Project kick-off: pallet dispenser for driverless forklifts

The national postal operator is putting driverless forklifts into its parcel halls and will buy by public tender. The trucks need empty EUR pallets one at a time, and must be able to hand empties back. We will offer a floor-standing dispenser that stores a stack, gives out the bottom pallet and takes pallets in the same way. Plan for 150 a year. It is a middle-priced product; tenders weigh service as well as price.

What it must do:
- Hold 15 EUR pallets (EN 13698-1, 1200 x 800 x 144 mm), or 500 kg.
- Work with trucks that enter short side first and pick up and set down at hall floor level, without ramp or pit. They place a pallet within 20 mm sideways.
- Need no more than 30 s for its own movements per pallet.
- Run from a single-phase 230 V socket, drawing 550 W under load. The halls offer no other supply.
- Stay within 1.7 m long, 1.5 m wide and 2.6 m high, and under 500 kg empty, so that a hall truck can place it.
- Give the fleet control five volt-free signals (empty, ready, full, ready to receive, fault) and accept three 24 V commands (destack, stack, empty).

Safety: nothing may move while a person or truck is in the mouth of the bay, and nothing may restart with somebody inside. Protective distances follow ISO 13855. The stack must stay up if the power fails.

The halls are indoors, 5 to 40 °C, with dust and wood splinters. Drives and wearing parts must come out without moving the machine from its place.

The pallet's long sides each have two openings, 382 mm wide and 100 mm high, centred 264 mm from the middle. The short sides have the fork tunnels.

Our shop and regular suppliers cover machining, castings, plastics, sheet and tube work, welding, surface treatment, electronics and catalogue drives.

---

**Which pallet to hold, and from where**

The truck takes the bottom pallet off the floor, so I have to hold the other fourteen up while it works. Nothing can lie on the floor of the bay, and the fork tunnels belong to the truck. That leaves the openings in the long sides.

One mast at the back with long arms is the first idea. The stack's middle then hangs about 605 mm from the back stop: 4905 N x 0.605 m = 2970 N m on one mast. Two lifts, one each side, grip right beside their guides. With the load at the inner end of the grip the lever is 148 mm, so each side sees 2453 N x 0.148 m = 363 N m. I choose two low cabinets flanking an open bay, with four fingers, two a side, 500 mm apart.

The lower bay is 850 wide, which gives a pallet 25 mm each side against the truck's 20. Withdrawn, the fingertips stand 5 mm behind the bay wall. They travel 100 mm and reach 70 mm under a centred pallet, or 45 mm when it lies against the far wall.

The fingers' top faces run from 85 to 385 mm above the floor. At 385 the second pallet's deck, normally at 266 on its underside, is 119 mm up, which is the truck's room to lift and leave. At 85 they are 37 mm under the bottom pallet's deck and can withdraw. That fixes the stroke at 300.

**Speed against 550 W**

One destacking cycle is 150 up, 300 down and 150 up again. At 30 mm/s that takes 20 s, and two finger strokes at 60 mm/s add 3.3 s. Each lift carries 2453 N of pallets and its own carriage, about 2800 N. Two lifts need 2 x 2800 x 0.03 = 168 W of mechanical power. With a screw drive at 40 % and a supply at 90 % that is 467 W, plus up to 60 W for controls. Twice the speed would break the power limit.

I buy upright 24 V actuators of 4000 N with brakes, pinned between the base plate and the carriage's top tube. The thrust goes straight into the floor. A shaft joining both lifts would have to go round the back of the bay, so one controller synchronises them instead and stops both at 4 mm of skew. Over 730 mm between opposite grips, that leans a 2016 mm stack by 11 mm. The upper bay is 920 wide; even with the pallets 25 mm off centre, 35 mm remain.

**Guiding a carriage in a welded cabinet**

Profiled rails want machined seats, which a 3 mm sheet cabinet does not have. I run four 47 mm track rollers per carriage, 320 apart in height, in bent 5 mm channels 48 wide inside. 363 N m over 0.32 m and two rollers is 570 N each, and up to about 800 N with the stack off centre. Acetal pads take sideways forces with 1 mm of play. Shim packs of 0 to 6 mm behind the channels take up weld scatter, and stops set their depth.

The carriage is two 8 mm S355 side plates joined by 50 x 50 x 4 tubes. At the actuator's 4800 N peak the top tube sees 4800 x 528 / 4 = 634 N m and about 67 MPa.

The fingers are 20 mm S355, 50 high. Even if two of the four took everything, 2453 N x 91 mm over a section modulus of 8333 mm³ is 27 MPa. They slide in bronze blocks clamped to the side plates, so the stack's weight never reaches their drive.

**Pushing the fingers in 240 mm of depth**

An actuator in line with the fingers is the plain answer, but one with 70 mm of stroke is already 250 long between pins, and the cabinet is 240 deep inside. So it stands upright and turns a rock shaft through a crank. The levers are 200 long against the crank's 100, so 50 mm of stroke gives 100 at the fingers, and 750 N gives 375 N before friction. The moving fingers and bar weigh about 5 kg, which needs some 10 N; the rest is for splinters. One bar through both fingers keeps them together. Its ends run in slots whose ends are steel stops, 2 mm past each end of travel.

**Keeping the stack upright**

Fifteen pallets make 2160 mm, and 2279 when lifted. Sheet walls go up to 2350 in two equal tiers, so each pattern is used twice. The entry flares at 45°, and 6 mm plates stiffen the flanges there. Below, the cabinet hoods slope 30° from upright and lead the stack from the 920 bay into the 850 bay. A rear member, 955 high and 100 deep, ties the cabinets and stops the pallets.

At 150 a year, laser cutting and bending need no tools of their own, so nearly everything is sheet: 3 mm S235 for cabinets, 2 mm DC01 for upper walls, 1.5 mm for covers. Only fingers, slides, pads, bars, shafts, pins, spacers and bosses are turned or milled. Cabinets, carriages and walls are powder coated; channels and the gripper's steel parts are zinc plated, as powder would not last on running faces.

**Electrics and safety**

Mains stays in one box in the left cabinet, with a 960 W drive supply and a separate 60 W logic supply. The right cabinet's box holds the PLC, safety relays and motor controllers, all on 24 V. A duct inside the rear member carries the cables across. Each carriage is fed through an energy chain of 75 mm radius, about nine times its 8 mm cable. The lift actuators stand still, so their cables lie clipped along the floor.

A 24-beam light curtain in the cabinet noses and the stop button each drop two contactors in series. Two radars inside the rear member look into the bay and block a reset while anyone is there. The logic supply stays on, so positions survive a stop. An interface board gives the fleet its five relay contacts and three inputs.

**Building and repairing it**

Cabinets are welded, coated and bolted to the rear member on a flat floor. Each carriage is finished on the bench with both actuators and its channels tied over the rollers, then slid in from the side, pinned, shimmed and bolted. The upper walls and covers follow. For service, seven screws free a cover, and the mast comes out sideways with the electrical boxes in place.

**Check against the brief**

- 15 pallets or 500 kg: met on paper; about 3100 N at the more loaded lift, with the stack against one wall, against 4000 N rated.
- Floor level, short side first, 20 mm sideways: met as drawn, with 25 mm. The 5 mm to spare must cover the tolerances of pallet and welded cabinets; the built bay is to be measured.
- 30 s: 23.3 s plus ramps; to be tested.
- 230 V, 550 W: about 530 W by estimate; to be tested. At their rated force the lifts would draw more. If the test exceeds 550 W, they must run slower, within the 30 s.
- Size: met as drawn, before the curtain moves out. 1520 long, 1353 wide over the cover screws and 2357 high over the top bolts.
- Mass under 500 kg: estimated at 370 to 420 kg; to be weighed. The model has no lifting points for a hall truck's forks yet; they must be added before release.
- Fleet signals: met, five and three.
- Stack stays up without power: the actuators have brakes; to be tested under full load.
- No movement with someone in the mouth, no restart with someone inside: curtain and radars cover anyone who stands there; to be validated. An arm reached in above the top beam at 596 mm stops nothing, so that part is missed without a guard on site.
- ISO 13855: missed with the curtain alone. It stands 64 mm ahead of the stack and its top beam is at 596 mm. Before release the curtain must move out ahead of the noses, with no way to reach over or round it, at a distance worked out from the lifts' measured stopping time, and the radars' range must follow it; if the 180 mm left to 1.7 m fall short, I have to ask the buyer for length. Until then the site must keep people off the mouth by a closed truck zone or a guard further out. That is the price of the short machine.
- 40 °C and dust: 39 W in the power box at about 3 W/K gives 13 K, so 53 °C inside with free vents. Actuators, rollers and bearings are sealed; the electrical boxes are vented through slots 4 mm wide, which would let splinters in, so a 5 mm filter mat is stuck behind each field of slots. The mats cost some of the 3 W/K. If they clog altogether, the power box's walls, about 0.35 m² at 5.5 W/m²K, still carry 1.9 W/K, which gives about 20 K and 60 °C. Both figures start from 40 °C in the cabinet, but the lift actuator loses some 125 W there while it lifts (8.7 A x 24 V, less 84 W of work). That rise must be added, and the supplies' ratings checked at the result, before release. The heat test is to be run with the mats in, new and clogged. Fine dust still passes them, so dust in the boxes has to be watched. The mats are changed with the mains plug out.
- Service in place: met, given room beside the machine.
- Middle price: not costed; parts and hours have to be priced for 150 a year.

The model doesn't have the curtain's move yet: the curtain is still in the cabinet noses, and the radars' range is as it was.

Two more weak spots. Under a tall stack the carriage rocks over onto its pads; I expect about 3 mm at its top, and 5.5 mm if the stack stands 72 mm too far forward, to be tested, and the channels' legs end 6 mm short of the side plates for that reason. And the pads wear, so they must be renewed before the side plates reach the legs, at a wear limit taken from that same test. At 5.5 mm only 0.5 mm is left at the top, which less than 0.2 mm of wear on each pad would use up; if that proves true, the legs must be shortened. Shimming the channels in instead would bring the legs nearer too.

design.py (build123d, millimetres) builds the pieces and their assembly, and ends with product, the parts list, where each made piece names the folder of its shop programs. Its other words: bodies: what moves as one, the first standing still; joins: how the copies of a body hold; joints: a tree, each at 0 in the pose drawn; after: joints that move first; lifts_off: kept on by its weight, or free to be pulled out; stops: copies that meet at the end of a range; loops: pins that close a linkage; cables: drawn only; order: each copy with the way it comes from, and how far; show: about six seconds of the product at work; comes_out: pulls right out; carries: the load of its use; yearly: how many are made in a year; spec: the ratings, loads, sizes and flows of such a product; drives: what moves each axis; tools: tool points with their payload; tolerances: datums, sizes and fits that matter, by piece. Part 1 of 4:

FILE: design.py
"""Floor-level pallet magazine for driverless trucks: 15 EUR pallets, two electric lifts, two grippers.

x runs from the noses into the bay, y across it, z up. Cabinet pieces are drawn for the left side (+y) and mirrored.
The right-hand mechanism is the left one turned half round, so both share every piece.
"""
import math

from build123d import *


# ---------------------------------------------------------------- sizes
LENGTH, WIDTH, HEIGHT = 1520, 1340, 2350
PALLET_L, PALLET_W, PALLET_H, PALLETS = 1200, 800, 144, 15  # EN 13698-1
BOARD_T, BLOCK_L, BOARD_W = 22, 145, 100  # the pallet's boards and blocks
BAY_X = 730  # middle of the pallets and of the mechanism
PAYLOAD_KG = 500

# sheet and plate; the inside radius of a bend is one thickness
COVER_T, PANEL_T, SKIN_T, GUIDE_T, PLATE_T = 1.5, 2, 3, 5, 8
M6_HOLE, M8_HOLE, M10_HOLE, M4_HOLE, CLINCH_HOLE = 7, 9, 11, 4.5, 8.75
M6_WIDE = 8  # takes up the scatter of long bent and welded sheets
M20_HOLE = 20.5  # for a cable gland

# cabinet
CAB_L, CAB_H = 1335, 955
BAY = 425  # inner wall, from the middle
UPPER_BAY = 460  # upper walls, from the middle
TOP_EDGE = 570  # where the flat top meets the slope, and the front face meets the nose
OUT = WIDTH / 2 - COVER_T  # the face that the cover lies on
NOSE = TOP_EDGE - BAY  # 45 degrees
SHOULDER = CAB_H - (OUT - TOP_EDGE)  # 45 degrees
LEAD_IN = 30  # slope from the upper bay into the lower, from upright
KNEE = CAB_H - (UPPER_BAY - BAY) / math.tan(math.radians(LEAD_IN))
SET_BACK = 2 * SKIN_T * math.tan(math.radians(45 / 2))  # from the corner to the start of a bend of 45 degrees
RIM = SHOULDER - SET_BACK  # seam between wall and hood
NOSE_BEND_TOP = 890  # the nose's bend ends under the knee, so that nothing stands out of the lead-in; the notch is welded shut
RETURN, LINTEL = 36, 822  # the frame of the service opening
SLOT_W, SLOT_Z = 30, (25, 410)  # finger slots; over 25 stay open above a raised finger (ISO 13854)
OVAL, OVALS, OVAL_PITCH, OVAL_Z, OVAL_X = (32, 19), 24, 25, 21, 66  # windows in the nose, one for each beam of the light curtain
FRONT_TAB, FRONT_TAB_W, ANCHOR_HOLE = 55, 65, 14
REAR_TAB, FOOT_LAP = LENGTH - CAB_L - FRONT_TAB, 60
BASE_HALF, BASE_REAR = 335, 665
BULKHEAD_REAR, WAY_Y, WAY_Z, GROMMET_HOLE = 625, 590, 860, 35  # cable way along the top
BACKING_Y, BACKING_Z = OUT - 1, (40, 590)  # where the bulkheads back the cover, and keep it off the carriage
NOTCH_Y, NOTCH = 600, (36, 22)  # cable way along the floor
P_CLIP_OFF, P_CLIP_UP, P_CLIP_T, FLOOR_CLIP_X = 13, 6, 1.6, 292  # from a P-clip's screw to its cable
LEDGE_Z, FEED_Y = 839, WAY_Y - 7  # top of the cable rail, and the carriage's cable on it
EARTH_Y, EARTH_Z, COVER_EARTH = 575, 460, (-540, 560)  # earth points of the cabinets and of the left cover
CURTAIN, CURTAIN_Y, CURTAIN_TABS, TAB_H, TAB_SLOT = (35, 45, 620), 575, (100, 520), 60, (M6_HOLE, 13)  # the slots set its height by 3 each way
FIRST_BEAM, LENS_D = 10, 8  # from the light curtain's lower end
CURTAIN_Z = OVAL_Z - FIRST_BEAM
PHOTO_LENS = 5
PHOTO_BACK = 25
EYE_X, EYE_Y, EYE_Z, EYE_HOLE, EYE_WINDOW = 1258, 458, (60, 60 + PALLET_H), 18.5, (22, 60)  # pallet sensors

# cover
COVER_EDGE, COVER_Z, COVER_LIP, COVER_LIP_END = 6, (PLATE_T + 0.5, 852), 16, 45  # stood on the feet, it has its holes in line
COVER_HALF = CAB_L / 2 - COVER_EDGE
COVER_TOP_SCREWS = [(x, 840) for x in (-495, 0, 495)]
COVER_SIDE_SCREWS = [(s * (CAB_L / 2 - 18), z) for s in (-1, 1) for z in (45, 710)]
COVER_SCREWS = COVER_TOP_SCREWS + COVER_SIDE_SCREWS
HANDLE_X, HANDLE_Z, HANDLE, HANDLE_CUT, HANDLE_DEEP = 342, 675, (120, 94), (102, 74), 24

# operator's place on the right slope
KEYPAD_X, KEYPAD, KEYPAD_T, KEY, KEY_PITCH, TAIL_SLOT = 168, (143, 110), 1.2, (32, 23), (46, 29), (26, 8)
STOP_X, STOP_HOLE = 54, 22.3
LEAD_X, LEAD_UP, LEAD_HOLE = 1315, 45, 14  # where the full-stack sensor's lead enters the slope

# rear member
REAR_DEEP, FRAME_BOLT_Y, FRAME_BOLT_Z = 100, 520, (100, 310, 540, 760)  # bolts
CROSS_Y, CROSS_Z, CROSS_HOLE, CLEAR_HOLE, GLAND_Z = 480, 860, 50, 60, 150  # cable ways
DUCT, DUCT_HALF = (70, 50), 545
RADAR_Y, RADAR_Z, RADAR_WINDOW = 185, 205, (90, 50)  # in line with the fork tunnels, between a free pallet and the raised stack
RADAR, RADOME, RADAR_EARS, RADAR_EAR_T, RADAR_PLUG = (80, 60, 30), (70, 44, 10), 90, 4, (20, 30)  # the plugs: out from the ears, and long

# upper walls
TIER = (HEIGHT - CAB_H) / 2
FLARE_X, FLARE, LIP, FLANGE, GUSSET, REAR_LIP = 110, 85, 22, 55, 60, 28
CORNER_TAB, CORNER_TAB_L = (UPPER_BAY + FLANGE + 3, 560), 40
DASH_X, DASH, DASH_PITCH, DASHES = 1286, (12, 55), 75, 9  # slots that the full-stack sensor looks through
SEAM_Y = 490
FLARE_BOLTS, WALL_BOLTS = [(75, 532), (160, SEAM_Y)], [(725, SEAM_Y), (DASH_X, SEAM_Y), (1313, 545)]
SEAM_BOLTS = FLARE_BOLTS + WALL_BOLTS
FLARE_PLATE_T, FLARE_PLATE_OFF, FLARE_PLATE_END = 6, (4.5, 50), (200, 562)
CORNER_Y, CORNER_Z = 532, (48, TIER - 48)
REAR_SEAM_X, REAR_SEAM_Y = CAB_L + 17, (-400, 0, 400)
FLARE_HOLE, FLARE_HOLE_AT, FLARE_HOLE_PITCH = 5, 65, 28
BRACKET_W, BRACKET_L, BRACKET_DEEP, BRACKET_FOOT, BRACKET_SLOT, BRACKET_SLOTS = 50, 390, 44, 32, (18.5, 64), 5
FULL_Z = CAB_H + 1.5 * TIER + (DASHES // 2) * DASH_PITCH  # higher than 14 raised pallets, so that the sensor sees only the 15th
BRACKET_STUD = (15, BRACKET_L - 22)  # beside the wall's slots, and down from the bracket's top
CLIP_Y, CLIP_Z = 560, (1020, 1310, 1600, 1705, 2000, 2290)

BOX, BOX_LID, BOX_WALL, BOX_Y, BOX_Z = (80, 230, 85), 25, 3, 617, 320
BOX_FIX, BOX_WAY, BOX_WAY_D, BOX_POSTS, BOX_GLAND_Z = (-85, 65), 92, 20, (66, 216), 24
PCB, PCB_T, PCB_HOLE, PCB_HOLES, PCB_AT, PCB_UP = (66, 180), 1.6, 3.2, (56, 85, 2, 3), -10, 11

# lift; heights on the carriage count from the fingers' middle
STROKE, FINGER_LOW = 300, 60
RAISED = 150
FINGER_Z = FINGER_LOW + RAISED
FINGER_X, FINGER_T, FINGER_H, FINGER_L, FINGER_TIP = 250, 20, 50, 230, 430
FINGER_NOSE, FINGER_LEAD, FINGER_HOLE = (50, 30), (12, 4), 20.25
SIDE_PLAY, SLIDE_PLAY = 1, 0.2  # at each side of a finger: between its as-rolled faces, and between its milled edges
SLIDE_LIP = (3, 5)  # thick and high; the lips keep the finger off the side plate and the cheek
SLIDE_T = FINGER_T + 2 * (SIDE_PLAY + SLIDE_LIP[0])
SIDE_X = FINGER_X + SLIDE_T / 2  # inner face of a side plate
SIDE_OUT = SIDE_X + PLATE_T
MAST_Y = 490  # the plane of guides, rollers and actuators
ROLLER_D, ROLLER_W, ROLLER_STUD, ROLLER_L, ROLLER_Z = 47, 24, 20, 40.5, (80, 400)  # KR47
ROLLER_PLAY, SPACER_D, SPACER_L, SPACER_BORE, JAM_NUT_H = 0.5, 32, 12, 20.5, 10
GUIDE_IN, GUIDE_LEG, GUIDE_Z, GUIDE_BOLT_Z = ROLLER_D + 2 * ROLLER_PLAY, 31, (PLATE_T, 815), (50, 800)  # the legs stay clear of the side plates when the carriage rocks onto its pads
WELD_NUT_H, WELD_COLLAR, WELD_NUT_HOLE = 8, (12.4, 1.15), 12.5  # DIN 929 M10: its collar centres it in a hole H11
WEB_X = SIDE_OUT + 32  # floor of a guide channel
SHIM, SHIM_T, SHIM_SLOT = 50, 3, 13  # a pack of 0 to 6 behind each channel takes up the scatter of both weldments
BULKHEAD_X = WEB_X + GUIDE_T + SHIM_T
GUIDE_STOP_W, GUIDE_STOP_Z = 25, (130, 720)
PAD_D, PAD_PLAY, PAD_OFF, PAD_HOLE, PAD_BORE, PAD_EDGE = 30, 1, 41, 10.2, 17, 2
PAD_Z = (ROLLER_Z[0] + PAD_OFF, ROLLER_Z[1] - PAD_OFF)  # as far apart as the rollers allow, so that the carriage rocks little
PAD_SHOULDER = 20  # ISO 7379: the screw seats on the side plate, and leaves the pad unsqueezed
PAD_SEAT = PAD_SHOULDER - 0.2
PAD_L = WEB_X - SIDE_OUT - PAD_PLAY
BUFFER_D, BUFFER_H, BUFFER_STUD, LOW_BUFFER_Y, TOP_BUFFER_X = 25, 20, 6, 580, 200
TUBE, TUBE_WALL, TUBE_R = 50, 4, 8
HEAD_TOP = CAB_H - SKIN_T - BUFFER_H - FINGER_LOW - STROKE  # top of the top tube
HEEL = PLATE_T + BUFFER_H - FINGER_LOW  # the edge that lands on the lower buffer
TIE_Y, TIE_Z = 595, 295
LUG_H, LUG_R, PIN_D, PIN_HOLE = 37, 15, 11.9, 12
PIN_Z = HEAD_TOP - TUBE - LUG_H
EYE_D, EYE_SLOT, EYE_THROAT = 30, 8.6, 20  # both actuators have these forked eyes
PIN_HEAD, PIN_GRIP, PIN_GROOVE, PIN_END, CLIP_T = (18, 3), EYE_D + 0.4, 9, 4, 1.1  # for DIN 6799 9
LIFT = dict(closed=FINGER_LOW + PIN_Z - PLATE_T - LUG_H, rod=30, tube=50, motor=64, offset=72, can=150, gear=85)

# gripper
REACH, OVERRUN = 100, 2  # the fingers' working travel, and from each end of it to the steel stop
SLIDE_FRONT, SLIDE_L, SLIDE_H, SLIDE_PITCH, SLIDE_HOLE, SLIDE_EDGE = 433, 90, 20, 60, 8.5, 1
SLIDE_Y, SLIDE_Z = SLIDE_FRONT + SLIDE_L / 2, FINGER_H / 2 + SLIDE_PLAY + SLIDE_H / 2
CHEEK_H = 96
BAR_D, BAR_Y, BAR_HALF, BAR_EDGE = 20, 640, SIDE_OUT, 1  # it passes through both fingers; each finds its place in its own slides, and is then locked by a set screw
FINGER_GRUB_L = FINGER_TIP + FINGER_L - BAR_Y - BAR_D / 2
PAD_SCREW = dict(d=8, thread=13, shoulder_d=10, shoulder=PAD_SHOULDER, head_d=16, head_h=7, socket=5)
STOP_SLOT = (REACH + 2 * OVERRUN + BAR_D, BAR_D + 6)  # the bar touches its ends only: the slides alone carry the fingers
SHAFT_D, SHAFT_END, SHAFT_Y, SHAFT_Z, SHAFT_HALF = 28, 20, BAR_Y - REACH / 2, 200, SIDE_X - 3
LEVER_FLAT, CRANK_FLAT, HUB_PLAY, HUB_D = 11, 12.5, 0.1, 46  # the shaft's flats, from its axis, clock the arms, and their ends place them
SWING = math.degrees(math.atan(REACH / 2 / SHAFT_Z))  # to each side
LEVER_X, LEVER_W, LEVER_L, FORK, FORK_ROOT, FORK_TIP = 214, 42, 216, 21, 197, 31
CRANK_X, CRANK_REACH, CRANK_THROW, GRIP_STROKE = 130, SHAFT_Y - MAST_Y, 50, 70
GRIP_SPARE = (GRIP_STROKE - CRANK_THROW) / 2  # the actuator's stroke that is left at each end
CRANK_L = math.hypot(CRANK_REACH, CRANK_THROW / 2)
CRANK_Z = SHAFT_Z - CRANK_THROW / 2
GRIP = dict(closed=PIN_Z - CRANK_Z - CRANK_THROW - GRIP_SPARE, rod=20, tube=36, motor=42, offset=44, can=85, gear=45)
SWITCH_Y, SWITCH_Z, SWITCH_SLOT, SWITCH_L, SWITCH_GAP = (SHAFT_Y - 40, SHAFT_Y + 40), 110, (22.5, 12.5), 62, 2  # at each end a lever's edge is 4 past a switch's middle; the slots set them by 5 each way
SIDE_WINDOW, SIDE_WINDOW_Z, SIDE_WAY = (70, 150), 240, (585, 352)
JUNCTION_X, JUNCTION, JUNCTION_PITCH = 72, (60, 40, 28), 74

# energy chain from the cable rail to the carriage
CHAIN_W, CHAIN_H, CHAIN_INSIDE, CHAIN_R, CHAIN_PITCH, CHAIN_LINKS = 26, 23, (15, 18), 75, 30.5, 23
CHAIN_WALL, CHAIN_END, CHAIN_HOLES, CHAIN_TAB = (CHAIN_H - CHAIN_INSIDE[1]) / 2, 35, (9, 25), (38, 50)  # an end bracket's length, and its screws from its mouth
CHAIN_X, CHAIN_Y = -2 * CHAIN_R, TIE_Y - TUBE / 2 - 25  # the fixed leg; the moving leg is at x = 0
CHAIN_TOP, CHAIN_FOOT = 818, TIE_Z + 15  # the mouths of the fixed bracket and, on the carriage, of the moving one
BIGHT_Z = (CHAIN_TOP + FINGER_Z + CHAIN_FOOT - 2 * CHAIN_END + math.pi * CHAIN_R - CHAIN_LINKS * CHAIN_PITCH) / 2

# oval flanged bearing unit UCFL204
UCFL_A, UCFL_W, UCFL_E, UCFL_HOLE, UCFL_G, UCFL_HUB = 113, 60, 90, 12, 12, 25.5
UCFL_I, UCFL_SEAT, UCFL_B, UCFL_SHORT, UCFL_BO, UCFL_RIM = 15, 47, 31, 12.7, 17, 28.2
UCFL_Z = UCFL_I - UCFL_SHORT + UCFL_B
GRUB_L, GRUB_Z, GRUB_TURNS = 6, UCFL_Z - 4.8, (-100, 20)
SHOULDER_X = SIDE_X - UCFL_Z - 2.5

# two electrical boxes in the cabinets' rear ends; u runs along the rails, v up and w out from the back wall
CASE_W, CASE_FLOOR, CASE_T, CASE_RIM = 242, 240, 1.5, 20
CASE_X = (BAY_X + BULKHEAD_X + SKIN_T + CAB_L - RETURN) / 2  # midway in the opening behind the mast
BOSS_D, BOSS_L, BOSS_U, BOSS_IN = 16, 15, 100, 30
CASE_Y = BAY + SKIN_T + BOSS_L + CASE_T
LID_LIP, LID_PLAY, LID_SCREW_U, LID_SCREW_IN, LID_CLINCH_HOLE = 14, 1.5, 90, 12, 5.4
VENT, VENTS, VENT_IN = (90, 4), (100, 10, 2, 8), 70  # a field of slots at each end of a lid: air comes in below and leaves above
FILTER = (210, 90, 5)  # the mat behind each field; it fits between the box's rims
RAIL_L, RAIL_W, RAIL_H, RAIL_U, RAIL_SCREW_U = 208, 35, 7.5, -13, (-85, 85)  # EN 60715
TRUNK, TRUNK_L, TRUNK_WALL, TRUNK_SLOT, TRUNK_PITCH, RISER_U = (25, 60), 208, 1.5, 8, 13, 105  # wiring ducts between the rails, and the upright ones
TRUNK_U, TRUNK_SLOTS = RISER_U - (TRUNK[0] + TRUNK_L) / 2, [RAIL_U + k * TRUNK_PITCH for k in range(-7, 8)]
MODULE_H, SUPPLY_H, SLIM_W, WIRE_ROOM, POWER_ROOM = 90, 125, 17.5, 22, 30  # the rooms lie between terminals and duct, in the control box and in the power box
ROW_PITCH = MODULE_H + TRUNK[0] + 2 * WIRE_ROOM
CONTROL_RAILS = [185 - k * ROW_PITCH for k in range(3)]
POWER_RAILS = [80, 80 - (SUPPLY_H + MODULE_H) / 2 - TRUNK[0] - 2 * POWER_ROOM]
CONTROL_TRUNKS, POWER_TRUNK = [v - ROW_PITCH / 2 for v in CONTROL_RAILS], POWER_RAILS[0] - (SUPPLY_H + TRUNK[0]) / 2 - POWER_ROOM
RAIL_V, TRUNK_V = CONTROL_RAILS + POWER_RAILS, [*CONTROL_TRUNKS, POWER_TRUNK]
RISER_L, POWER_RISER_V = CONTROL_TRUNKS[0] - CONTROL_TRUNKS[-1] + TRUNK[0], POWER_TRUNK + TRUNK_U - TRUNK_SLOTS[0]  # the power box's duct meets the lowest slot of its upright one
# place along the rail, rail, width, depth, height
TERMINALS = (RAIL_U, 0, 12 * 6.2 + 21 * 5.2 + 2.2, 70, 80)
PLC, LIFT_CONTROLLER = (-51, 1, 110, 75, MODULE_H), (39, 1, 70, 85, MODULE_H)
STOP_RELAY, CURTAIN_RELAY, RADAR_RELAY = RELAYS = [(-63 - k * SLIM_W, 2, SLIM_W, 110, MODULE_H) for k in range(3)]
DRIVERS = [(u, 2, 22.5, 85, MODULE_H) for u in (-43, -20.5)]  # left gripper, right gripper
CONTACTORS = [(u, 2, 45, 75, MODULE_H) for u in (13.25, 58.25)]
DRIVE_SUPPLY = (-51, 3, 110, 155, SUPPLY_H)  # it needs 40 free above, 20 below and 15 beside a warm neighbour
FUSES = [(36 + k * SLIM_W, 3, SLIM_W, 70, 80) for k in range(3)]  # left lift, right lift, grippers
BREAKER, EARTH_BLOCK, LOGIC_SUPPLY = (-88, 4, 36, 70, MODULE_H), (-50, 4, 40, 46, 60), (39, 4, 35, 90, MODULE_H)
END_STOP_W = 9.5
ROWS = [(TERMINALS, TERMINALS), (PLC, LIFT_CONTROLLER), (RADAR_RELAY, CONTACTORS[1]),
        (DRIVE_SUPPLY, DRIVE_SUPPLY), (FUSES[0], FUSES[-1]), (BREAKER, EARTH_BLOCK), (LOGIC_SUPPLY, LOGIC_SUPPLY)]  # the first and the last device between two end stops
GLAND_U, ENTRY_W = TRUNK_SLOTS[1], CROSS_Y - CASE_Y  # the gland in a box's floor and the entry plate in its roof lie in line with the cable ways
ENTRY, ENTRY_RIM, ENTRY_CUT_H, ENTRY_ROWS = (58, 5), 17, 36, (-11, 0, 11)
# studs: u, v and the way that the earth lug points; holes: the cables in the entry plate's three rows, where 0 is a membrane left shut
CONTROL = dict(side=-1, high=530, deep=140, rails=CONTROL_RAILS, studs=[(0, -235, 0)],  # its roof stays 30 under the guide screw, to let a socket on
               entry_u=RAIL_U, entry_cut=112, pitch=TRUNK_PITCH, holes=[[0, 4, 4, 6, 5, 5, 4, 8], [0, 0, 0, 0, 8, 8, 8, 8], [8, 5, 5, 5, 3, 5, 8, 0]])
POWER = dict(side=1, high=430, deep=185, rails=POWER_RAILS, studs=[(u, -186, 180) for u in (-45, 25)],
             entry_u=FUSES[1][0], entry_cut=65, pitch=SLIM_W, holes=[[0, 4, 5], [8, 8, 8], [3, 3, 0]])
CASES = (CONTROL, POWER)
RAIL_CASES = [case for case in CASES for _ in case["rails"]]

X, Y, Z = Vector(1, 0, 0), Vector(0, 1, 0), Vector(0, 0, 1)
UP = (Align.CENTER, Align.CENTER, Align.MIN)
DOWN = (Align.CENTER, Align.CENTER, Align.MAX)
SLOPE = Plane((0, -(TOP_EDGE + OUT) / 2, (CAB_H + SHOULDER) / 2), x_dir=X, z_dir=(0, -1, 1))  # right cabinet
NOSE_FACE = Plane((0, TOP_EDGE, 0), x_dir=(1, -1, 0), z_dir=(-1, -1, 0))  # left cabinet
ROOT2 = math.sqrt(2)


# ---------------------------------------------------------------- sheet metal features
def section(path, t):
    """The cross-section of a sheet that is bent along path. The metal lies to the left of the path."""
    points = [Vector(p) for p in path]
    lefts = [(b - a).normalized().rotate(Axis.Z, 90) for a, b in zip(points, points[1:])]
    turns = list(zip([lefts[0], *lefts], [*lefts, lefts[-1]]))
    others = [p + (a + b) * (t / (1 + a.dot(b))) for p, (a, b) in zip(points, turns)]
    with BuildSketch() as sketch:
        Polygon(*points, *reversed(others), align=None)
        for p, q, (a, b) in list(zip(points, others, turns))[1:-1]:
            outside, inside = (p, q) if a.cross(b).Z > 0 else (q, p)
            fillet(sketch.vertices().sort_by_distance(inside)[0], t)
            fillet(sketch.vertices().sort_by_distance(outside)[0], 2 * t)
    return sketch.sketch


def edge_flange(a, b, out, edge, width, t):
    """A square flange along the corner from a to b. It points along out; edge is the way from the sheet to the corner."""
    a, b = Vector(a), Vector(b)
    profile = Plane(a, x_dir=out, z_dir=out.cross(edge)) * section([(width, 0), (0, 0), (0, -2 * t - 1)], t)
    extrude(profile, amount=(b - a).length, dir=(b - a).normalized())


def cut_outline(plane, points, depth):
    """Cuts an outline square through the sheet that lies at plane."""
    with BuildSketch(plane) as sketch:
        Polygon(*points, align=None)
    extrude(sketch.sketch, amount=depth, both=True, mode=Mode.SUBTRACT)


def cut_holes(plane, places, size, depth):
    """Cuts round holes of that diameter, or round-ended slots of that (width, height), square through the sheet at plane."""
    with BuildSketch(plane) as sketch:
        with Locations(*places):
            if isinstance(size, tuple):
                SlotOverall(max(size), min(size), rotation=90 * (size[1] > size[0]))
            else:
                Circle(size / 2)
    extrude(sketch.sketch, amount=depth, both=True, mode=Mode.SUBTRACT)


def rectangle(x0, y0, x1, y1):
    return [(x0, y0), (x1, y0), (x1, y1), (x0, y1)]


def at_y(y):
    """The upright plane at y, with x to the right and z up."""
    return Plane.XZ.offset(-y)


# ---------------------------------------------------------------- cabinets
def make_left_wall():
    """Front face, nose, inner wall and rear end in one sheet, with a return at each side of the service opening."""
    corner = 2 * SKIN_T
    with BuildPart() as wall:
        extrude(Plane.XY.offset(PLATE_T) * section([(RETURN, OUT), (0, OUT), (0, TOP_EDGE), (NOSE, BAY), (CAB_L, BAY), (CAB_L, OUT), (CAB_L - RETURN, OUT)], SKIN_T), amount=RIM - PLATE_T)
        # the front gable closes the hood's end
        extrude(Plane.XY.offset(RIM) * section([(0, OUT - corner), (0, TOP_EDGE), (NOSE, BAY), (NOSE + SKIN_T, BAY)], SKIN_T), amount=CAB_H - RIM)
        cut_outline(Plane.YZ, [(TOP_EDGE + SET_BACK, CAB_H), (TOP_EDGE + SET_BACK, CAB_H - SET_BACK), (OUT, SHOULDER), (OUT, CAB_H)], SKIN_T)
        top, low = (TOP_EDGE - UPPER_BAY) * ROOT2, NOSE * ROOT2 - SET_BACK - 1
        knee = CAB_H - (low - top) / ROOT2 / math.tan(math.radians(LEAD_IN))
        cut_outline(NOSE_FACE, [(top, CAB_H), (low, knee), (low, NOSE_BEND_TOP), (low + 20, NOSE_BEND_TOP), (low + 20, CAB_H)], 10)
        with BuildSketch(Plane.YZ.offset(CAB_L)):  # rear gable
            Polygon((BAY + corner, RIM), (OUT - corner, RIM), (OUT - corner, SHOULDER + corner), (TOP_EDGE, CAB_H), (UPPER_BAY, CAB_H),
                    (BAY + corner, KNEE + corner / math.tan(math.radians(LEAD_IN))), align=None)
        extrude(amount=-SKIN_T)
        cut_holes(NOSE_FACE, [(OVAL_X * ROOT2, OVAL_Z + k * OVAL_PITCH) for k in range(OVALS)], OVAL, 2 * SKIN_T)
        cut_holes(at_y(BAY), [(BAY_X + s * FINGER_X, sum(SLOT_Z) / 2) for s in (-1, 1)], (SLOT_W, SLOT_Z[1] - SLOT_Z[0] + SLOT_W / 2), 2 * SKIN_T)
        cut_holes(at_y(OUT), [(CAB_L / 2 + x, z) for x, z in COVER_SIDE_SCREWS], CLINCH_HOLE, 2 * SKIN_T)
        rear = Plane.YZ.offset(CAB_L)
        cut_holes(rear, [(FRAME_BOLT_Y, z) for z in FRAME_BOLT_Z], M10_HOLE, 2 * SKIN_T)
        cut_holes(rear, [(CROSS_Y, CROSS_Z)], CROSS_HOLE, 2 * SKIN_T)
        cut_holes(rear, [(CROSS_Y, GLAND_Z)], M20_HOLE, 2 * SKIN_T)
    return wall.part


def make_right_wall():
    left = make_left_wall()
    with BuildPart() as wall:
        mirror(left, about=Plane.XZ)
        cut_holes(at_y(-BAY), [(EYE_X, z) for z in EYE_Z], EYE_WINDOW, 2 * SKIN_T)
        rear = Plane.YZ.offset(CAB_L)
        cut_holes(rear, [(-BOX_Y, BOX_Z + BOX_WAY)], LEAD_HOLE, 2 * SKIN_T)
        cut_holes(rear, [(-BOX_Y, BOX_Z + v) for v in BOX_FIX], M4_HOLE, 2 * SKIN_T)
    return wall.part


def make_left_hood():
    """Lead-in, top, slope and the lintel of the service opening. Its front edge follows the inside of the nose."""
    lean = math.radians(LEAD_IN)
    nose_in = TOP_EDGE + SKIN_T * ROOT2  # x + y on the inside of the nose
    top_bend, knee_bend = 2 * SKIN_T * math.tan(math.radians(90 - LEAD_IN) / 2), 2 * SKIN_T * math.tan(lean / 2)
    with BuildPart() as hood:
        extrude(Plane.YZ.offset(SKIN_T) * section([(OUT, LINTEL), (OUT, SHOULDER), (TOP_EDGE, CAB_H), (UPPER_BAY, CAB_H), (BAY, KNEE), (BAY, RIM)], SKIN_T), amount=CAB_L - 2 * SKIN_T)
        near, far = UPPER_BAY + top_bend, TOP_EDGE - SET_BACK
        x_top, x_knee = nose_in - UPPER_BAY + top_bend * math.sin(lean), nose_in - BAY - knee_bend * math.sin(lean)
        cut_outline(Plane.XY.offset(CAB_H), [(0, UPPER_BAY - 10), (x_top, UPPER_BAY - 10), (x_top, near), (nose_in - near, near), (nose_in - far, far), (0, far)], 2 * SKIN_T)
        lead_in = Plane((0, BAY, KNEE), x_dir=X, z_dir=(0, -math.cos(lean), math.sin(lean)))
        rise = (UPPER_BAY - BAY) / math.sin(lean) - top_bend
        cut_outline(lead_in, [(0, -60), (x_knee, -60), (x_knee, knee_bend), (x_top, rise), (0, rise)], 30)
        cut_outline(Plane((0, TOP_EDGE, CAB_H), x_dir=X, z_dir=(0, 1, 1)), rectangle(0, -3 * SET_BACK, nose_in - far, 3 * SET_BACK), 3 * SKIN_T)
        for x0, x1 in ((0, RETURN + 0.3), (CAB_L - RETURN - 0.3, CAB_L)):  # the lintel lies between the wall's returns
            cut_outline(at_y(OUT), rectangle(x0, LINTEL - 1, x1, RIM), 2 * SKIN_T)
        cut_holes(at_y(OUT), [(CAB_L / 2 + x, z) for x, z in COVER_TOP_SCREWS], CLINCH_HOLE, 2 * SKIN_T)
        cut_holes(Plane.XY.offset(CAB_H), WALL_BOLTS, CLINCH_HOLE, 2 * SKIN_T)
        cut_holes(Plane.XY.offset(CAB_H), FLARE_BOLTS, M6_WIDE, 2 * SKIN_T)
    return hood.part


def make_right_hood():
    left = make_left_hood()
    with BuildPart() as hood:
        mirror(left, about=Plane.XZ)
        cut_holes(SLOPE, [(STOP_X, 0)], STOP_HOLE, 2 * SKIN_T)
        cut_holes(SLOPE, [(KEYPAD_X, 0)], TAIL_SLOT, 2 * SKIN_T)
        cut_holes(SLOPE, [(LEAD_X, LEAD_UP)], LEAD_HOLE, 2 * SKIN_T)
    return hood.part


def make_front_foot():
    """The floor of the nose, with the anchor tab. The right one is the same plate turned over."""
    with BuildPart() as foot:
        with BuildSketch() as outline:
            Polygon((-FRONT_TAB, TOP_EDGE), (0, TOP_EDGE), (NOSE, BAY), (NOSE + FOOT_LAP, BAY), (NOSE + FOOT_LAP, BAY + FOOT_LAP), (FOOT_LAP, OUT), (0, OUT),
                    (0, TOP_EDGE + FRONT_TAB_W), (-FRONT_TAB, TOP_EDGE + FRONT_TAB_W), align=None)
            fillet(outline.vertices().group_by(Axis.X)[0] + outline.vertices().group_by(Axis.Y)[-1].sort_by(Axis.X)[:1], 2 * SKIN_T)
            with Locations((-FRONT_TAB / 2, TOP_EDGE + FRONT_TAB_W / 2)):
                Circle(ANCHOR_HOLE / 2, mode=Mode.SUBTRACT)
        extrude(amount=PLATE_T / 2, both=True)
    return foot.part


def make_rear_foot():
    inner = TOP_EDGE + 2
    with BuildPart() as foot:
        with BuildSketch() as outline:
            Polygon((-FOOT_LAP, BAY), (0, BAY), (0, inner), (REAR_TAB, inner), (REAR_TAB, OUT), (-FOOT_LAP, OUT), align=None)
            fillet(outline.vertices().group_by(Axis.X)[-1], 2 * SKIN_T)
            with Locations((REAR_TAB - 25, (inner + OUT) / 2)):
                Circle(ANCHOR_HOLE / 2, mode=Mode.SUBTRACT)
        extrude(amount=PLATE_T / 2, both=True)
    return foot.part


def make_base_plate():
    """Takes the lift's thrust to the floor and carries the bulkheads and the lower buffers."""
    with BuildPart() as plate:
        with BuildSketch():
            with Locations((0, (BAY + BASE_REAR) / 2)):
                RectangleRounded(2 * BASE_HALF, BASE_REAR - BAY, 5)
                with GridLocations(290, 0, 2, 1):
                    RectangleRounded(180, 170, 25, mode=Mode.SUBTRACT)
            with Locations(*[(s * x, y) for s in (-1, 1) for x, y in ((SIDE_X + PLATE_T / 2, LOW_BUFFER_Y), (FLOOR_CLIP_X, NOTCH_Y + P_CLIP_OFF))]):
                Circle(6 / 2, mode=Mode.SUBTRACT)  # M6
        extrude(amount=PLATE_T)
    return plate.part


def make_bulkhead():
    """A rib from base to hood that backs a guide channel and the cover. Drawn flat: x is the cabinet's y, y its z."""
    inner, top, lip, (low, high) = BAY + SKIN_T, CAB_H - SKIN_T, OUT - COVER_LIP - 4, BACKING_Z
    with BuildPart() as rib:
        with BuildSketch():
            Polygon((inner, PLATE_T + 8), (inner + 8, PLATE_T), (lip, PLATE_T), (lip, low - 20), (BACKING_Y, low), (BACKING_Y, high), (BULKHEAD_REAR, high + 40), (BULKHEAD_REAR, 885),
                    (TOP_EDGE - 10, top), (UPPER_BAY + 10, top), (inner, KNEE - 15), align=None)
            with Locations((NOTCH_Y, PLATE_T)):
                RectangleRounded(NOTCH[0], 2 * NOTCH[1], 10, mode=Mode.SUBTRACT)
            with Locations(*[(MAST_Y, z) for z in GUIDE_BOLT_Z]):
                Circle(M10_HOLE / 2, mode=Mode.SUBTRACT)
            with Locations((WAY_Y, WAY_Z)):
                Circle(GROMMET_HOLE / 2, mode=Mode.SUBTRACT)
        extrude(amount=SKIN_T / 2, both=True)
    return rib.part


def make_guide_stop():
    """Welded to a bulkhead, with its back against the inner wall. A guide channel is pushed in until it meets it."""
    deep = MAST_Y - GUIDE_IN / 2 - GUIDE_T - BAY - SKIN_T
    with BuildPart() as stop:
        with BuildSketch() as outline:
            Rectangle(GUIDE_STOP_W, deep, align=Align.MIN)
            chamfer(outline.vertices().sort_by_distance((0, 0, 0))[0], 6)  # clears the bulkhead's seam
        extrude(amount=SKIN_T / 2, both=True)
    return stop.part


def make_cable_rail():
    """Runs from bulkhead to bulkhead, with slots for cable ties. Its tongue carries the fixed end of the energy chain."""
    with BuildPart() as rail:
        with BuildSketch():
            with Locations((0, WAY_Y + 5)):
                Rectangle(2 * BULKHEAD_X, 40)
                with GridLocations(120, 0, 5, 1):
                    SlotOverall(24, 6, mode=Mode.SUBTRACT)
            with Locations((CHAIN_X - CHAIN_H / 2, CHAIN_Y - CHAIN_W / 2)):
                Rectangle(30, WAY_Y - CHAIN_Y, align=(Align.MAX, Align.MIN))
        extrude(amount=-SKIN_T)
    return rail.part


def make_chain_tab():
    """Carries an end bracket of the energy chain, whose mouth lies at the origin."""
    with BuildPart() as tab:
        with BuildSketch():
            with Locations((-CHAIN_W / 2, LEDGE_Z - SKIN_T - CHAIN_TOP)):
                Rectangle(*CHAIN_TAB, align=(Align.MIN, Align.MAX))
            with Locations(*[(0, -down) for down in CHAIN_HOLES]):
                Circle(4 / 2, mode=Mode.SUBTRACT)  # M4
        extrude(amount=-SKIN_T)
    return tab.part


def make_lug():
    """The tongue that an actuator's forked eye is pinned to."""
    with BuildPart() as lug:
        with BuildSketch():
            with Locations((0, -LUG_H / 2)):
                Rectangle(2 * LUG_R, LUG_H)
            Circle(LUG_R)
            Circle(PIN_HOLE / 2, mode=Mode.SUBTRACT)
        extrude(amount=PLATE_T / 2, both=True)
    return lug.part


def make_curtain_tab():
    with BuildPart() as tab:
        with BuildSketch() as outline:
            Polygon(*rectangle(SKIN_T, -TAB_H / 2, OVAL_X + 20, TAB_H / 2), align=None)
            fillet(outline.vertices().group_by(Axis.X)[-1], 5)
            with Locations((OVAL_X, 0)):
                SlotOverall(TAB_SLOT[1], TAB_SLOT[0], rotation=90, mode=Mode.SUBTRACT)
        extrude(amount=SKIN_T / 2, both=True)
    return tab.part


def make_sensor_plate():
    """Holds the two pallet sensors behind their windows."""
    with BuildPart() as plate:
        with BuildSketch() as outline:
            Polygon(*rectangle(-25, EYE_Z[0] - 25, CAB_L - SKIN_T - EYE_X, EYE_Z[1] + 25), align=None)
            fillet(outline.vertices().group_by(Axis.X)[0], 5)
            with Locations(*[(0, z) for z in EYE_Z]):
                Circle(EYE_HOLE / 2, mode=Mode.SUBTRACT)
        extrude(amount=SKIN_T)
    return plate.part


def make_boss():
    with BuildPart() as boss:
        Cylinder(BOSS_D / 2, BOSS_L, align=UP)
        chamfer(boss.edges().group_by(Axis.Z)[-1], 0.5)
        Hole(6 / 2)  # M6
    return boss.part


def make_cover():
    """Seen from outside: x along the cabinet from its middle, y up, z outward. The lower edge is folded in."""
    low, high = COVER_Z
    lip = CAB_L / 2 - COVER_LIP_END
    with BuildPart() as cover:
        with BuildSketch():
            with Locations((0, (low + high) / 2)):
                RectangleRounded(2 * COVER_HALF, high - low, 3)
            with Locations((0, low)):
                Rectangle(2 * lip, 4 * COVER_T, mode=Mode.SUBTRACT)
                with GridLocations(2 * lip + 2, 0, 2, 1):
                    SlotOverall(8 * COVER_T, 2, rotation=90, mode=Mode.SUBTRACT)  # bend reliefs
            with Locations(*COVER_SCREWS):
                Circle(M6_WIDE / 2, mode=Mode.SUBTRACT)
            with Locations((-HANDLE_X, HANDLE_Z), (HANDLE_X, HANDLE_Z)):
                RectangleRounded(*HANDLE_CUT, 5, mode=Mode.SUBTRACT)
        extrude(amount=COVER_T)
        edge_flange((-lip, low, COVER_T), (lip, low, COVER_T), -Z, -Y, COVER_LIP, COVER_T)
    return cover.part


# ---------------------------------------------------------------- rear member and upper walls
def tray(height, deep, t):
    """A rear sheet with its face at x = 0 and all four edges folded back."""
    gap = 2 * t + 1
    with BuildPart() as sheet:
        extrude(Plane.XY.offset(2 * t) * section([(deep, TOP_EDGE), (0, TOP_EDGE), (0, -TOP_EDGE), (deep, -TOP_EDGE)], t), amount=height - 4 * t)
        for z, edge in ((0, -Z), (height, Z)):
            edge_flange((0, gap - TOP_EDGE, z), (0, TOP_EDGE - gap, z), X, edge, deep, t)
    return sheet.part


def make_rear_member():
    blank = tray(CAB_H, REAR_DEEP, SKIN_T)
    with BuildPart() as member:
        add(blank)
        for y in (TOP_EDGE, SKIN_T - TOP_EDGE):  # the ends cover the top and bottom flanges
            with BuildSketch(at_y(y)):
                Polygon(*rectangle(3 * SKIN_T, 0, REAR_DEEP, CAB_H), align=None)
            extrude(amount=SKIN_T)
        cut_holes(Plane.YZ, [(s * FRAME_BOLT_Y, z) for s in (-1, 1) for z in FRAME_BOLT_Z], M10_HOLE, 2 * SKIN_T)
        cut_holes(Plane.YZ, [(s * CROSS_Y, z) for s in (-1, 1) for z in (CROSS_Z, GLAND_Z)], CLEAR_HOLE, 2 * SKIN_T)
        with BuildSketch(Plane.YZ):
            with Locations((-RADAR_Y, RADAR_Z), (RADAR_Y, RADAR_Z)):
                RectangleRounded(*RADAR_WINDOW, 10)
        extrude(amount=SKIN_T, mode=Mode.SUBTRACT)
        cut_holes(Plane.XY.offset(CAB_H), [(REAR_SEAM_X - CAB_L, y) for y in REAR_SEAM_Y], M6_WIDE, 2 * SKIN_T)
    return member.part


def make_duct():
    high, deep = DUCT
    with BuildPart() as duct:
        extrude(Plane.XZ * section([(0, -high / 2), (deep, -high / 2), (deep, high / 2), (0, high / 2)], PANEL_T), amount=DUCT_HALF, both=True)
    return duct.part


def make_rear_panel():
    blank = tray(TIER, REAR_LIP, PANEL_T)
    with BuildPart() as panel:
        add(blank)
        cut_holes(Plane.YZ, [(s * CORNER_Y, z) for s in (-1, 1) for z in CORNER_Z], M6_WIDE, 2 * PANEL_T)
        for z in (0, TIER):
            cut_holes(Plane.XY.offset(z), [(REAR_SEAM_X - CAB_L, y) for y in REAR_SEAM_Y], M6_WIDE, 2 * PANEL_T)
    return panel.part


def make_left_panel():
    """Lip, flare, wall and rear flange, with a bolting flange along the top and bottom of all but the lip."""
    t = PANEL_T
    knee, mouth = Vector(FLARE_X, UPPER_BAY), Vector(FLARE_X - FLARE, UPPER_BAY + FLARE)
    along, out = Vector(1, -1).normalized(), Vector(1, 1).normalized()
    mitre = Vector(0, 1).rotate(Axis.Z, -45 / 2)
    flare = Plane(mouth, x_dir=along, z_dir=-out)
    with BuildPart() as panel:
        extrude(Plane.XY.offset(2 * t) * section([mouth + out * LIP, mouth, knee, (CAB_L, UPPER_BAY), (CAB_L, TOP_EDGE)], t), amount=TIER - 4 * t)
        for z, edge in ((0, -Z), (TIER, Z)):
            level = Plane.XY.offset(z)
            start, end = mouth + along * (2 * t + 1), knee - along * (2 * t + 1)
            edge_flange(start + Z * z, end + Z * z, out, edge, GUSSET, t)
            edge_flange((FLARE_X + 2 * t + 1, UPPER_BAY, z), (CAB_L - 2 * t - 1, UPPER_BAY, z), Y, edge, FLANGE, t)
            edge_flange((CAB_L, CORNER_TAB[0], z), (CAB_L, CORNER_TAB[1], z), -X, edge, CORNER_TAB_L, t)
            cut_outline(level, [knee + mitre * 8 - X, knee + mitre * 8 + X, knee + mitre * 90 + X, knee + mitre * 90 - X], t)
            cut_outline(level, rectangle(0, TOP_EDGE - 4, 200, TOP_EDGE + 60), t)  # the gusset ends at the cabinet's top edge
            cut_holes(level, SEAM_BOLTS, M6_WIDE, 2 * t)
        cut_holes(at_y(UPPER_BAY), [(DASH_X, TIER / 2 + (k - DASHES // 2) * DASH_PITCH) for k in range(DASHES)], DASH, 2 * t)
        cut_holes(Plane.YZ.offset(CAB_L), [(CORNER_Y, z) for z in CORNER_Z], M6_WIDE, 2 * t)
        cut_holes(flare, [(FLARE_HOLE_AT, (TIER + s * FLARE_HOLE_PITCH) / 2) for s in (-1, 1)], FLARE_HOLE, 2 * t)
    return panel.part


def make_right_panel():
    left = make_left_panel()
    with BuildPart() as panel:
        mirror(left, about=Plane.XZ)
    return panel.part


def make_flare_plate():
    """Clamps a wall's thin flange right up to its bend, where a push on the free front edge would prise it up. The right one is the same plate turned over."""
    (near, far), (end_x, end_y) = FLARE_PLATE_OFF, FLARE_PLATE_END
    mitre, start = math.tan(math.radians(45 / 2)), Vector(FLARE_X - FLARE, UPPER_BAY + FLARE) + Vector(1, -1).normalized() * 3 * PANEL_T
    with BuildPart() as plate:
        with BuildSketch() as outline:
            Polygon(start + Vector(near, near) / ROOT2, (FLARE_X + near * mitre, UPPER_BAY + near), (end_x, UPPER_BAY + near), (end_x, UPPER_BAY + far), (FLARE_X + far * mitre, UPPER_BAY + far),
                    (FLARE_X + UPPER_BAY + far * ROOT2 - end_y, end_y), (start.X + end_y - start.Y, end_y), align=None)
            fillet(outline.vertices(), 4)
            with Locations(*FLARE_BOLTS):
                Circle(M6_HOLE / 2, mode=Mode.SUBTRACT)
        extrude(amount=FLARE_PLATE_T / 2, both=True)
    return plate.part


def make_sensor_bracket():
    """Bolted under the top flange, and by its foot to a stud on the outside of the wall: y runs outward from the wall, z = 0 is its top."""
    deep, top = BRACKET_DEEP, HEIGHT - PANEL_T
    with BuildPart() as bracket:
        extrude(Plane.YZ * section([(0, BRACKET_FOOT - BRACKET_L), (0, -BRACKET_L), (deep, -BRACKET_L), (deep, 0), (2 * PANEL_T, 0)], SKIN_T), amount=BRACKET_W / 2, both=True)
        cut_holes(at_y(deep), [(0, FULL_Z - top - k * DASH_PITCH) for k in range(BRACKET_SLOTS)], BRACKET_SLOT, 2 * SKIN_T)
        cut_holes(Plane.XY, [(0, SEAM_Y - UPPER_BAY - PANEL_T)], M6_HOLE, 2 * SKIN_T)
        cut_holes(at_y(0), [(BRACKET_STUD[0], -BRACKET_STUD[1])], M8_HOLE, 2 * SKIN_T)  # clears the stud's flange
    return bracket.part


# ---------------------------------------------------------------- lift
def make_guide():
    """A channel that opens toward -x, with its floor at x = 0."""
    half, leg = GUIDE_IN / 2 + GUIDE_T, GUIDE_T - GUIDE_LEG
    with BuildPart() as guide:
        extrude(Plane.XY.offset(GUIDE_Z[0]) * section([(leg, -half), (GUIDE_T, -half), (GUIDE_T, half), (leg, half)], GUIDE_T), amount=GUIDE_Z[1] - GUIDE_Z[0])
        cut_holes(Plane.YZ, [(0, z) for z in GUIDE_BOLT_Z], WELD_NUT_HOLE, 2 * GUIDE_T)
    return guide.part


def make_side_plate():
    """Drawn flat: x is the cabinet's y, y the height above the fingers' middle."""
    sole, step, tail, back = -CHEEK_H / 2, SLIDE_FRONT + SLIDE_L, BAR_Y + 22, TIE_Y + 38
    top, knee = HEAD_TOP + 8, HEAD_TOP - TUBE
    brow = SLIDE_FRONT + (top - knee) * math.tan(math.radians(LEAD_IN))  # parallel to the hood's lead-in, and clear of it at the top of the stroke
    with BuildPart() as plate:
        with BuildSketch() as outline:
            Polygon((SLIDE_FRONT, sole), (step, sole), (step + HEEL - sole, HEEL), (tail, HEEL), (tail, SWITCH_Z + 20), (back, SWITCH_Z + 70), (back, TIE_Z + 38),
                    (MAST_Y + 35, top), (brow, top), (SLIDE_FRONT, knee), align=None)
            fillet(outline.vertices(), 5)
            with Locations((MAST_Y, SIDE_WINDOW_Z)):
                RectangleRounded(*SIDE_WINDOW, 20, mode=Mode.SUBTRACT)
            with Locations((SHAFT_Y, 0)):  # its ends stop the finger bar
                RectangleRounded(*STOP_SLOT, 8, mode=Mode.SUBTRACT)
            with Locations(SIDE_WAY, (SHAFT_Y, SHAFT_Z)):
                Circle(GROMMET_HOLE / 2, mode=Mode.SUBTRACT)
            with Locations(*[(MAST_Y, z) for z in ROLLER_Z]):
                Circle(ROLLER_STUD / 2, mode=Mode.SUBTRACT)  # H7
            with Locations((SHAFT_Y, SHAFT_Z - UCFL_E / 2), (SHAFT_Y, SHAFT_Z + UCFL_E / 2)):
                Circle(M10_HOLE / 2, mode=Mode.SUBTRACT)
            with Locations(*[(y, SWITCH_Z) for y in SWITCH_Y]):
                SlotOverall(*SWITCH_SLOT, mode=Mode.SUBTRACT)
            with Locations(*SLIDE_SCREWS, *[(MAST_Y, z) for z in PAD_Z]):
                Circle(8 / 2, mode=Mode.SUBTRACT)  # M8
            with Locations((MAST_Y, HEAD_TOP - TUBE / 2), (TIE_Y, TIE_Z)):
                Circle(9 / 2, mode=Mode.SUBTRACT)  # vents the tubes
        extrude(amount=PLATE_T / 2, both=True)
    return plate.part


def cross_tube():
    with BuildPart() as tube:
        with BuildSketch(Plane.YZ):
            RectangleRounded(TUBE, TUBE, TUBE_R)
            RectangleRounded(TUBE - 2 * TUBE_WALL, TUBE - 2 * TUBE_WALL, TUBE_R - TUBE_WALL, mode=Mode.SUBTRACT)
        extrude(amount=SIDE_X, both=True)
    return tube.part


def make_top_tube():
    stock = cross_tube()
    with BuildPart() as tube:
        add(stock)
        cut_holes(Plane.XY.offset(TUBE / 2), [(-TOP_BUFFER_X, 0), (TOP_BUFFER_X, 0)], 6, 2 * TUBE_WALL)  # M6
    return tube.part

def make_tie_tube():
    stock = cross_tube()
    with BuildPart() as tube:
        add(stock)
        cut_holes(at_y(-TUBE / 2), [(JUNCTION_X + s * JUNCTION_PITCH / 2, 0) for s in (-1, 1)], 4, 2 * TUBE_WALL)  # M4
    return tube.part


def make_spacer():
    """Makes up the plain length of a roller's stud."""
    with BuildPart() as spacer:
        Cylinder(SPACER_D / 2, SPACER_L, align=UP)
        chamfer(spacer.edges().filter_by(GeomType.CIRCLE), 0.5)
        Hole(SPACER_BORE / 2)
    return spacer.part


def make_pad():
    """Bears on the floor of a guide channel and takes the carriage's sideways play."""
    with BuildPart() as pad:
        Cylinder(PAD_D / 2, PAD_L, align=UP)
        chamfer(pad.edges().group_by(Axis.Z)[-1], PAD_EDGE)
        with Locations((0, 0, PAD_L)):
            CounterBoreHole(PAD_HOLE / 2, PAD_BORE / 2, PAD_L - PAD_SEAT)
    return pad.part


def make_pin():
    head_d, head_h = PIN_HEAD
    with BuildPart() as pin:
        Cylinder(head_d / 2, head_h, align=UP)
        Cylinder(PIN_D / 2, PIN_GRIP + CLIP_T + PIN_END, align=DOWN)
        chamfer(pin.edges().group_by(Axis.Z)[0] + pin.edges().group_by(Axis.Z)[-1], 1)
        with BuildSketch(Plane.XY.offset(-PIN_GRIP)):
            Circle(PIN_D)
            Circle(PIN_GROOVE / 2, mode=Mode.SUBTRACT)
        extrude(amount=-CLIP_T - 0.1, mode=Mode.SUBTRACT)
    return pin.part


# ---------------------------------------------------------------- gripper
SLIDE_SCREWS = [(SLIDE_Y + u * SLIDE_PITCH / 2, v * SLIDE_Z) for v in (-1, 1) for u in (-1, 1)]


def make_finger(stock=0):
    """Drawn flat, with the tip at x = 0. The nose is cut away below and eased above, to find the pallet's opening. The blank has stock on both running edges."""
    half = FINGER_H / 2 + stock
    (under, rise), (over, drop) = FINGER_NOSE, FINGER_LEAD
    with BuildPart() as finger:
        with BuildSketch():
            Polygon((0, rise - FINGER_H / 2), (under * (1 + stock / rise), -half), (FINGER_L, -half), (FINGER_L, half), (over * (1 + stock / drop), half), (0, FINGER_H / 2 - drop), align=None)
            with Locations((BAR_Y - FINGER_TIP, 0)):
                Circle(FINGER_HOLE / 2, mode=Mode.SUBTRACT)
        extrude(amount=FINGER_T / 2, both=True)
        with Locations(Plane.YZ.offset(FINGER_L)):
            Hole(8 / 2, FINGER_GRUB_L + BAR_D / 2)  # M8
    return finger.part


def make_slide():
    """x runs along the finger, which lies in the groove on top; the screws pass along y."""
    thick, high = SLIDE_LIP
    with BuildPart() as slide:
        with Locations((0, 0, -SLIDE_H / 2)):
            Box(SLIDE_L, SLIDE_T, SLIDE_H + high, align=UP)
        chamfer(slide.edges().filter_by(Axis.Z), SLIDE_EDGE)
        with Locations((0, 0, SLIDE_H / 2)):
            Box(SLIDE_L, SLIDE_T - 2 * thick, high, align=UP, mode=Mode.SUBTRACT)
        cut_holes(Plane.XZ, [(e * SLIDE_PITCH / 2, 0) for e in (-1, 1)], SLIDE_HOLE, SLIDE_T)
    return slide.part


def make_cheek():
    with BuildPart() as cheek:
        with BuildSketch():
            RectangleRounded(SLIDE_L, CHEEK_H, 5)
            with GridLocations(SLIDE_PITCH, 2 * SLIDE_Z, 2, 2):
                Circle(M8_HOLE / 2, mode=Mode.SUBTRACT)
        extrude(amount=GUIDE_T / 2, both=True)
    return cheek.part


def make_finger_bar():
    with BuildPart() as bar:
        Cylinder(BAR_D / 2, 2 * BAR_HALF)
        chamfer(bar.edges().filter_by(GeomType.CIRCLE), BAR_EDGE)
    return bar.part


def make_rock_shaft():
    """The flats face +x."""
    with BuildPart() as shaft:
        Cylinder(SHAFT_END / 2, 2 * SHAFT_HALF)
        chamfer(shaft.edges().filter_by(GeomType.CIRCLE), 1)
        Cylinder(SHAFT_D / 2, 2 * SHOULDER_X)
        for flat, seat in ((LEVER_FLAT, -LEVER_X), (LEVER_FLAT, LEVER_X), (CRANK_FLAT, CRANK_X)):
            with Locations((flat, 0, seat - math.copysign(PLATE_T / 2, seat))):
                Box(SHAFT_D, SHAFT_D, SHAFT_HALF, align=(Align.MIN, Align.CENTER, Align.MIN if seat > 0 else Align.MAX), mode=Mode.SUBTRACT)
    return shaft.part


def hub_hole(flat):
    """For the rock shaft, with its flat toward +y."""
    with BuildSketch() as hole:
        Circle(SHAFT_D / 2 + HUB_PLAY)
        with Locations((0, flat + HUB_PLAY)):
            Rectangle(SHAFT_D, SHAFT_D, align=(Align.CENTER, Align.MIN), mode=Mode.SUBTRACT)
    return hole.sketch


def make_lever():
    """Hub at the origin; the fork at -y straddles the finger bar. The prongs taper, to keep clear of the cover."""
    hole, taper = hub_hole(LEVER_FLAT), 36 - LEVER_L
    with BuildPart() as lever:
        with BuildSketch() as outline:
            Circle(HUB_D / 2)
            half = [(LEVER_W / 2, 0), (LEVER_W / 2, taper), (FORK_TIP / 2, -LEVER_L)]
            Polygon(*[(-x, y) for x, y in half], *reversed(half), align=None)
            with Locations((0, -LEVER_L)):
                SlotCenterToCenter(2 * (LEVER_L - FORK_ROOT), FORK, rotation=90, mode=Mode.SUBTRACT)
            fillet(outline.vertices().group_by(Axis.Y)[0], 2)
            add(hole, mode=Mode.SUBTRACT)
        extrude(amount=PLATE_T / 2, both=True)
    return lever.part


def make_crank():
    hole = hub_hole(CRANK_FLAT)
    with BuildPart() as crank:
        with BuildSketch():
            SlotCenterPoint((-CRANK_L / 2, 0), (0, 0), 2 * LUG_R)
            Circle(HUB_D / 2)
            add(hole, mode=Mode.SUBTRACT)
            with Locations((-CRANK_L, 0)):
                Circle(PIN_HOLE / 2, mode=Mode.SUBTRACT)
        extrude(amount=PLATE_T / 2, both=True)
    return crank.part


# ---------------------------------------------------------------- electrics
def case_bosses(case):
    return [(e * BOSS_U, s * (case["high"] / 2 - BOSS_IN)) for e in (-1, 1) for s in (-1, 1)]


def lid_screws(case):
    return [(e * LID_SCREW_U, s * (case["high"] / 2 - LID_SCREW_IN)) for e in (-1, 1) for s in (-1, 1)]


def entry_columns(case):
    """From the entry plate's middle."""
    count = len(case["holes"][0])
    return [(k - (count - 1) / 2) * case["pitch"] for k in range(count)]


def case_tray(case):
    """A tray whose back wall lies under z = 0. Roof and floor have a rim that takes the lid; the sides cover their edges."""
    u, v, deep, t = CASE_W / 2, case["high"] / 2, case["deep"], CASE_T
    with BuildPart() as box:
        extrude(Plane.YZ * section([(CASE_RIM - v, deep), (-v, deep), (-v, -t), (v, -t), (v, deep), (v - CASE_RIM, deep)], t), amount=u - 2 * t - 1, both=True)
        with BuildSketch():
            Rectangle(2 * u - 4 * t, 2 * v - 4 * t - 2)
        extrude(amount=-t)
        for s in (-1, 1):
            edge_flange((s * u, 2 * t + 1 - v, -t), (s * u, v - 2 * t - 1, -t), Z, X * s, deep + t, t)
            with BuildSketch(Plane.YZ.offset(s * (u - t / 2))):
                Polygon(*rectangle(-v, 3 * t, v, deep), align=None)
            extrude(amount=t / 2, both=True)
            with BuildSketch(at_y(s * (v - t / 2))):
                Polygon(*rectangle(t + 0.5 - u, 3 * t, u - t - 0.5, deep - 3 * t), align=None)
            extrude(amount=t / 2, both=True)
        cut_holes(Plane.XY, [*case_bosses(case), *[stud[:2] for stud in case["studs"]]], M6_HOLE, 2 * t)
        cut_holes(Plane.XY, [(RAIL_U + du, rail) for du in RAIL_SCREW_U for rail in case["rails"]], M4_HOLE, 2 * t)
        cut_holes(Plane.XY.offset(deep), lid_screws(case), LID_CLINCH_HOLE, 2 * t)
        cut_holes(at_y(-v), [(GLAND_U, ENTRY_W)], M20_HOLE, 2 * t)
        with BuildSketch(at_y(v)):
            with Locations((case["entry_u"], ENTRY_W)):
                RectangleRounded(case["entry_cut"], ENTRY_CUT_H, 3)
        extrude(amount=2 * t, both=True, mode=Mode.SUBTRACT)
    return box.part


def case_lid(case):
    """Lies on the box's rims at z = 0; its lips lap over the sides. The vents are too narrow for a finger, and lie in an upright face, so that no dust falls in."""
    u, v, t = CASE_W / 2 + LID_PLAY + CASE_T, case["high"] / 2, CASE_T
    with BuildPart() as lid:
        extrude(Plane.XZ * section([(u, -LID_LIP), (u, t), (-u, t), (-u, -LID_LIP)], t), amount=v, both=True)
        cut_holes(Plane.XY, lid_screws(case), 5.5, 2 * t)
        with BuildSketch():
            with Locations((0, VENT_IN - v), (0, v - VENT_IN)):
                with GridLocations(*VENTS):
                    SlotOverall(*VENT)
        extrude(amount=t, mode=Mode.SUBTRACT)
    return lid.part


def make_control_box():
    """In the right cabinet: all that runs on 24 V."""
    return case_tray(CONTROL)


def make_control_lid():
    return case_lid(CONTROL)


def make_power_box():
    """In the left cabinet: breaker, both supplies and the drives' fuses."""
    return case_tray(POWER)


def make_power_lid():
    return case_lid(POWER)


def make_interface_board():
    """Five relay outputs and three isolated inputs for the truck's fleet control."""
    with BuildPart() as board:
        with BuildSketch():
            Rectangle(*PCB)
            with GridLocations(*PCB_HOLES):
                Circle(PCB_HOLE / 2, mode=Mode.SUBTRACT)
        extrude(amount=PCB_T)
    return board.part


# ---------------------------------------------------------------- bought units
GEAR_Z = EYE_THROAT + 2  # from an actuator's rear pin to its gearbox
WASHER_T, STUD_FLANGE, LUG_T, LUG_L = 1.6, 1, 0.8, 24  # washer, weld stud and earth lug
GRUBS = [Pos(0, 0, GRUB_Z) * Rot(0, 0, turn) * Pos(SHAFT_END / 2 + GRUB_L, 0, 0) * Rot(0, 90, 0) for turn in GRUB_TURNS]


def forked_eye(z, way):
    """Cuts the slot and the pin hole of an actuator's eye at height z. The pin lies along x."""
    with Locations((0, 0, z + way * (EYE_D - EYE_THROAT))):
        Box(EYE_SLOT, 2 * EYE_D, 2 * EYE_D, mode=Mode.SUBTRACT)
    with Locations((0, 0, z)):
        Cylinder(PIN_HOLE / 2, 2 * EYE_D, rotation=(0, 90, 0), mode=Mode.SUBTRACT)


def motor_place(size):
    return Vector(-size["offset"], 0, 0)


def make_actuator_housing(size):
    """Rear eye at the origin, gearbox, the motor on it, and the tube with its wiper cap along +z."""
    motor, top = motor_place(size), size["closed"] - EYE_THROAT - 12
    with BuildPart() as housing:
        with BuildSketch(Plane.XY.offset(GEAR_Z)):
            SlotCenterPoint(motor / 2, (0, 0), size["motor"] + 6)
        extrude(amount=size["gear"])
        fillet(housing.edges().group_by(Axis.Z)[0] + housing.edges().group_by(Axis.Z)[-1], 3)
        with Locations(motor + Z * (GEAR_Z + size["gear"])):
            Cylinder(size["motor"] / 2 - 2, size["can"], align=UP)
        fillet(housing.edges().group_by(Axis.Z)[-1], 4)
        with Locations((0, 0, GEAR_Z)):
            Box(EYE_D, EYE_D, GEAR_Z, align=DOWN)
            Cylinder(size["tube"] / 2, top - GEAR_Z, align=UP)
        Cylinder(EYE_D / 2, EYE_D, rotation=(0, 90, 0))
        forked_eye(0, -1)
        with Locations((0, 0, top)):
            Cylinder(size["tube"] / 2 + 1.5, 16, align=DOWN)
            Cylinder(size["rod"] / 2 + 0.15, top - GEAR_Z - size["gear"] + 5, align=DOWN, mode=Mode.SUBTRACT)
        with Locations(motor + Z * GEAR_Z):
            Cylinder(7, 8, align=DOWN)  # keyed plug for power and Hall signals
    return housing.part


def make_actuator_rod(size):
    """As it stands when drawn in."""
    pin = size["closed"]
    with BuildPart() as rod:
        with Locations((0, 0, GEAR_Z + size["gear"])):
            Cylinder(size["rod"] / 2, pin - GEAR_Z - size["gear"], align=UP)
        with Locations((0, 0, pin - EYE_THROAT - 8)):
            Cylinder(EYE_D / 2, EYE_THROAT + 8 + EYE_D / 2, align=UP)
        chamfer(rod.edges().group_by(Axis.Z)[-1], 2)
        forked_eye(pin, 1)
    return rod.part
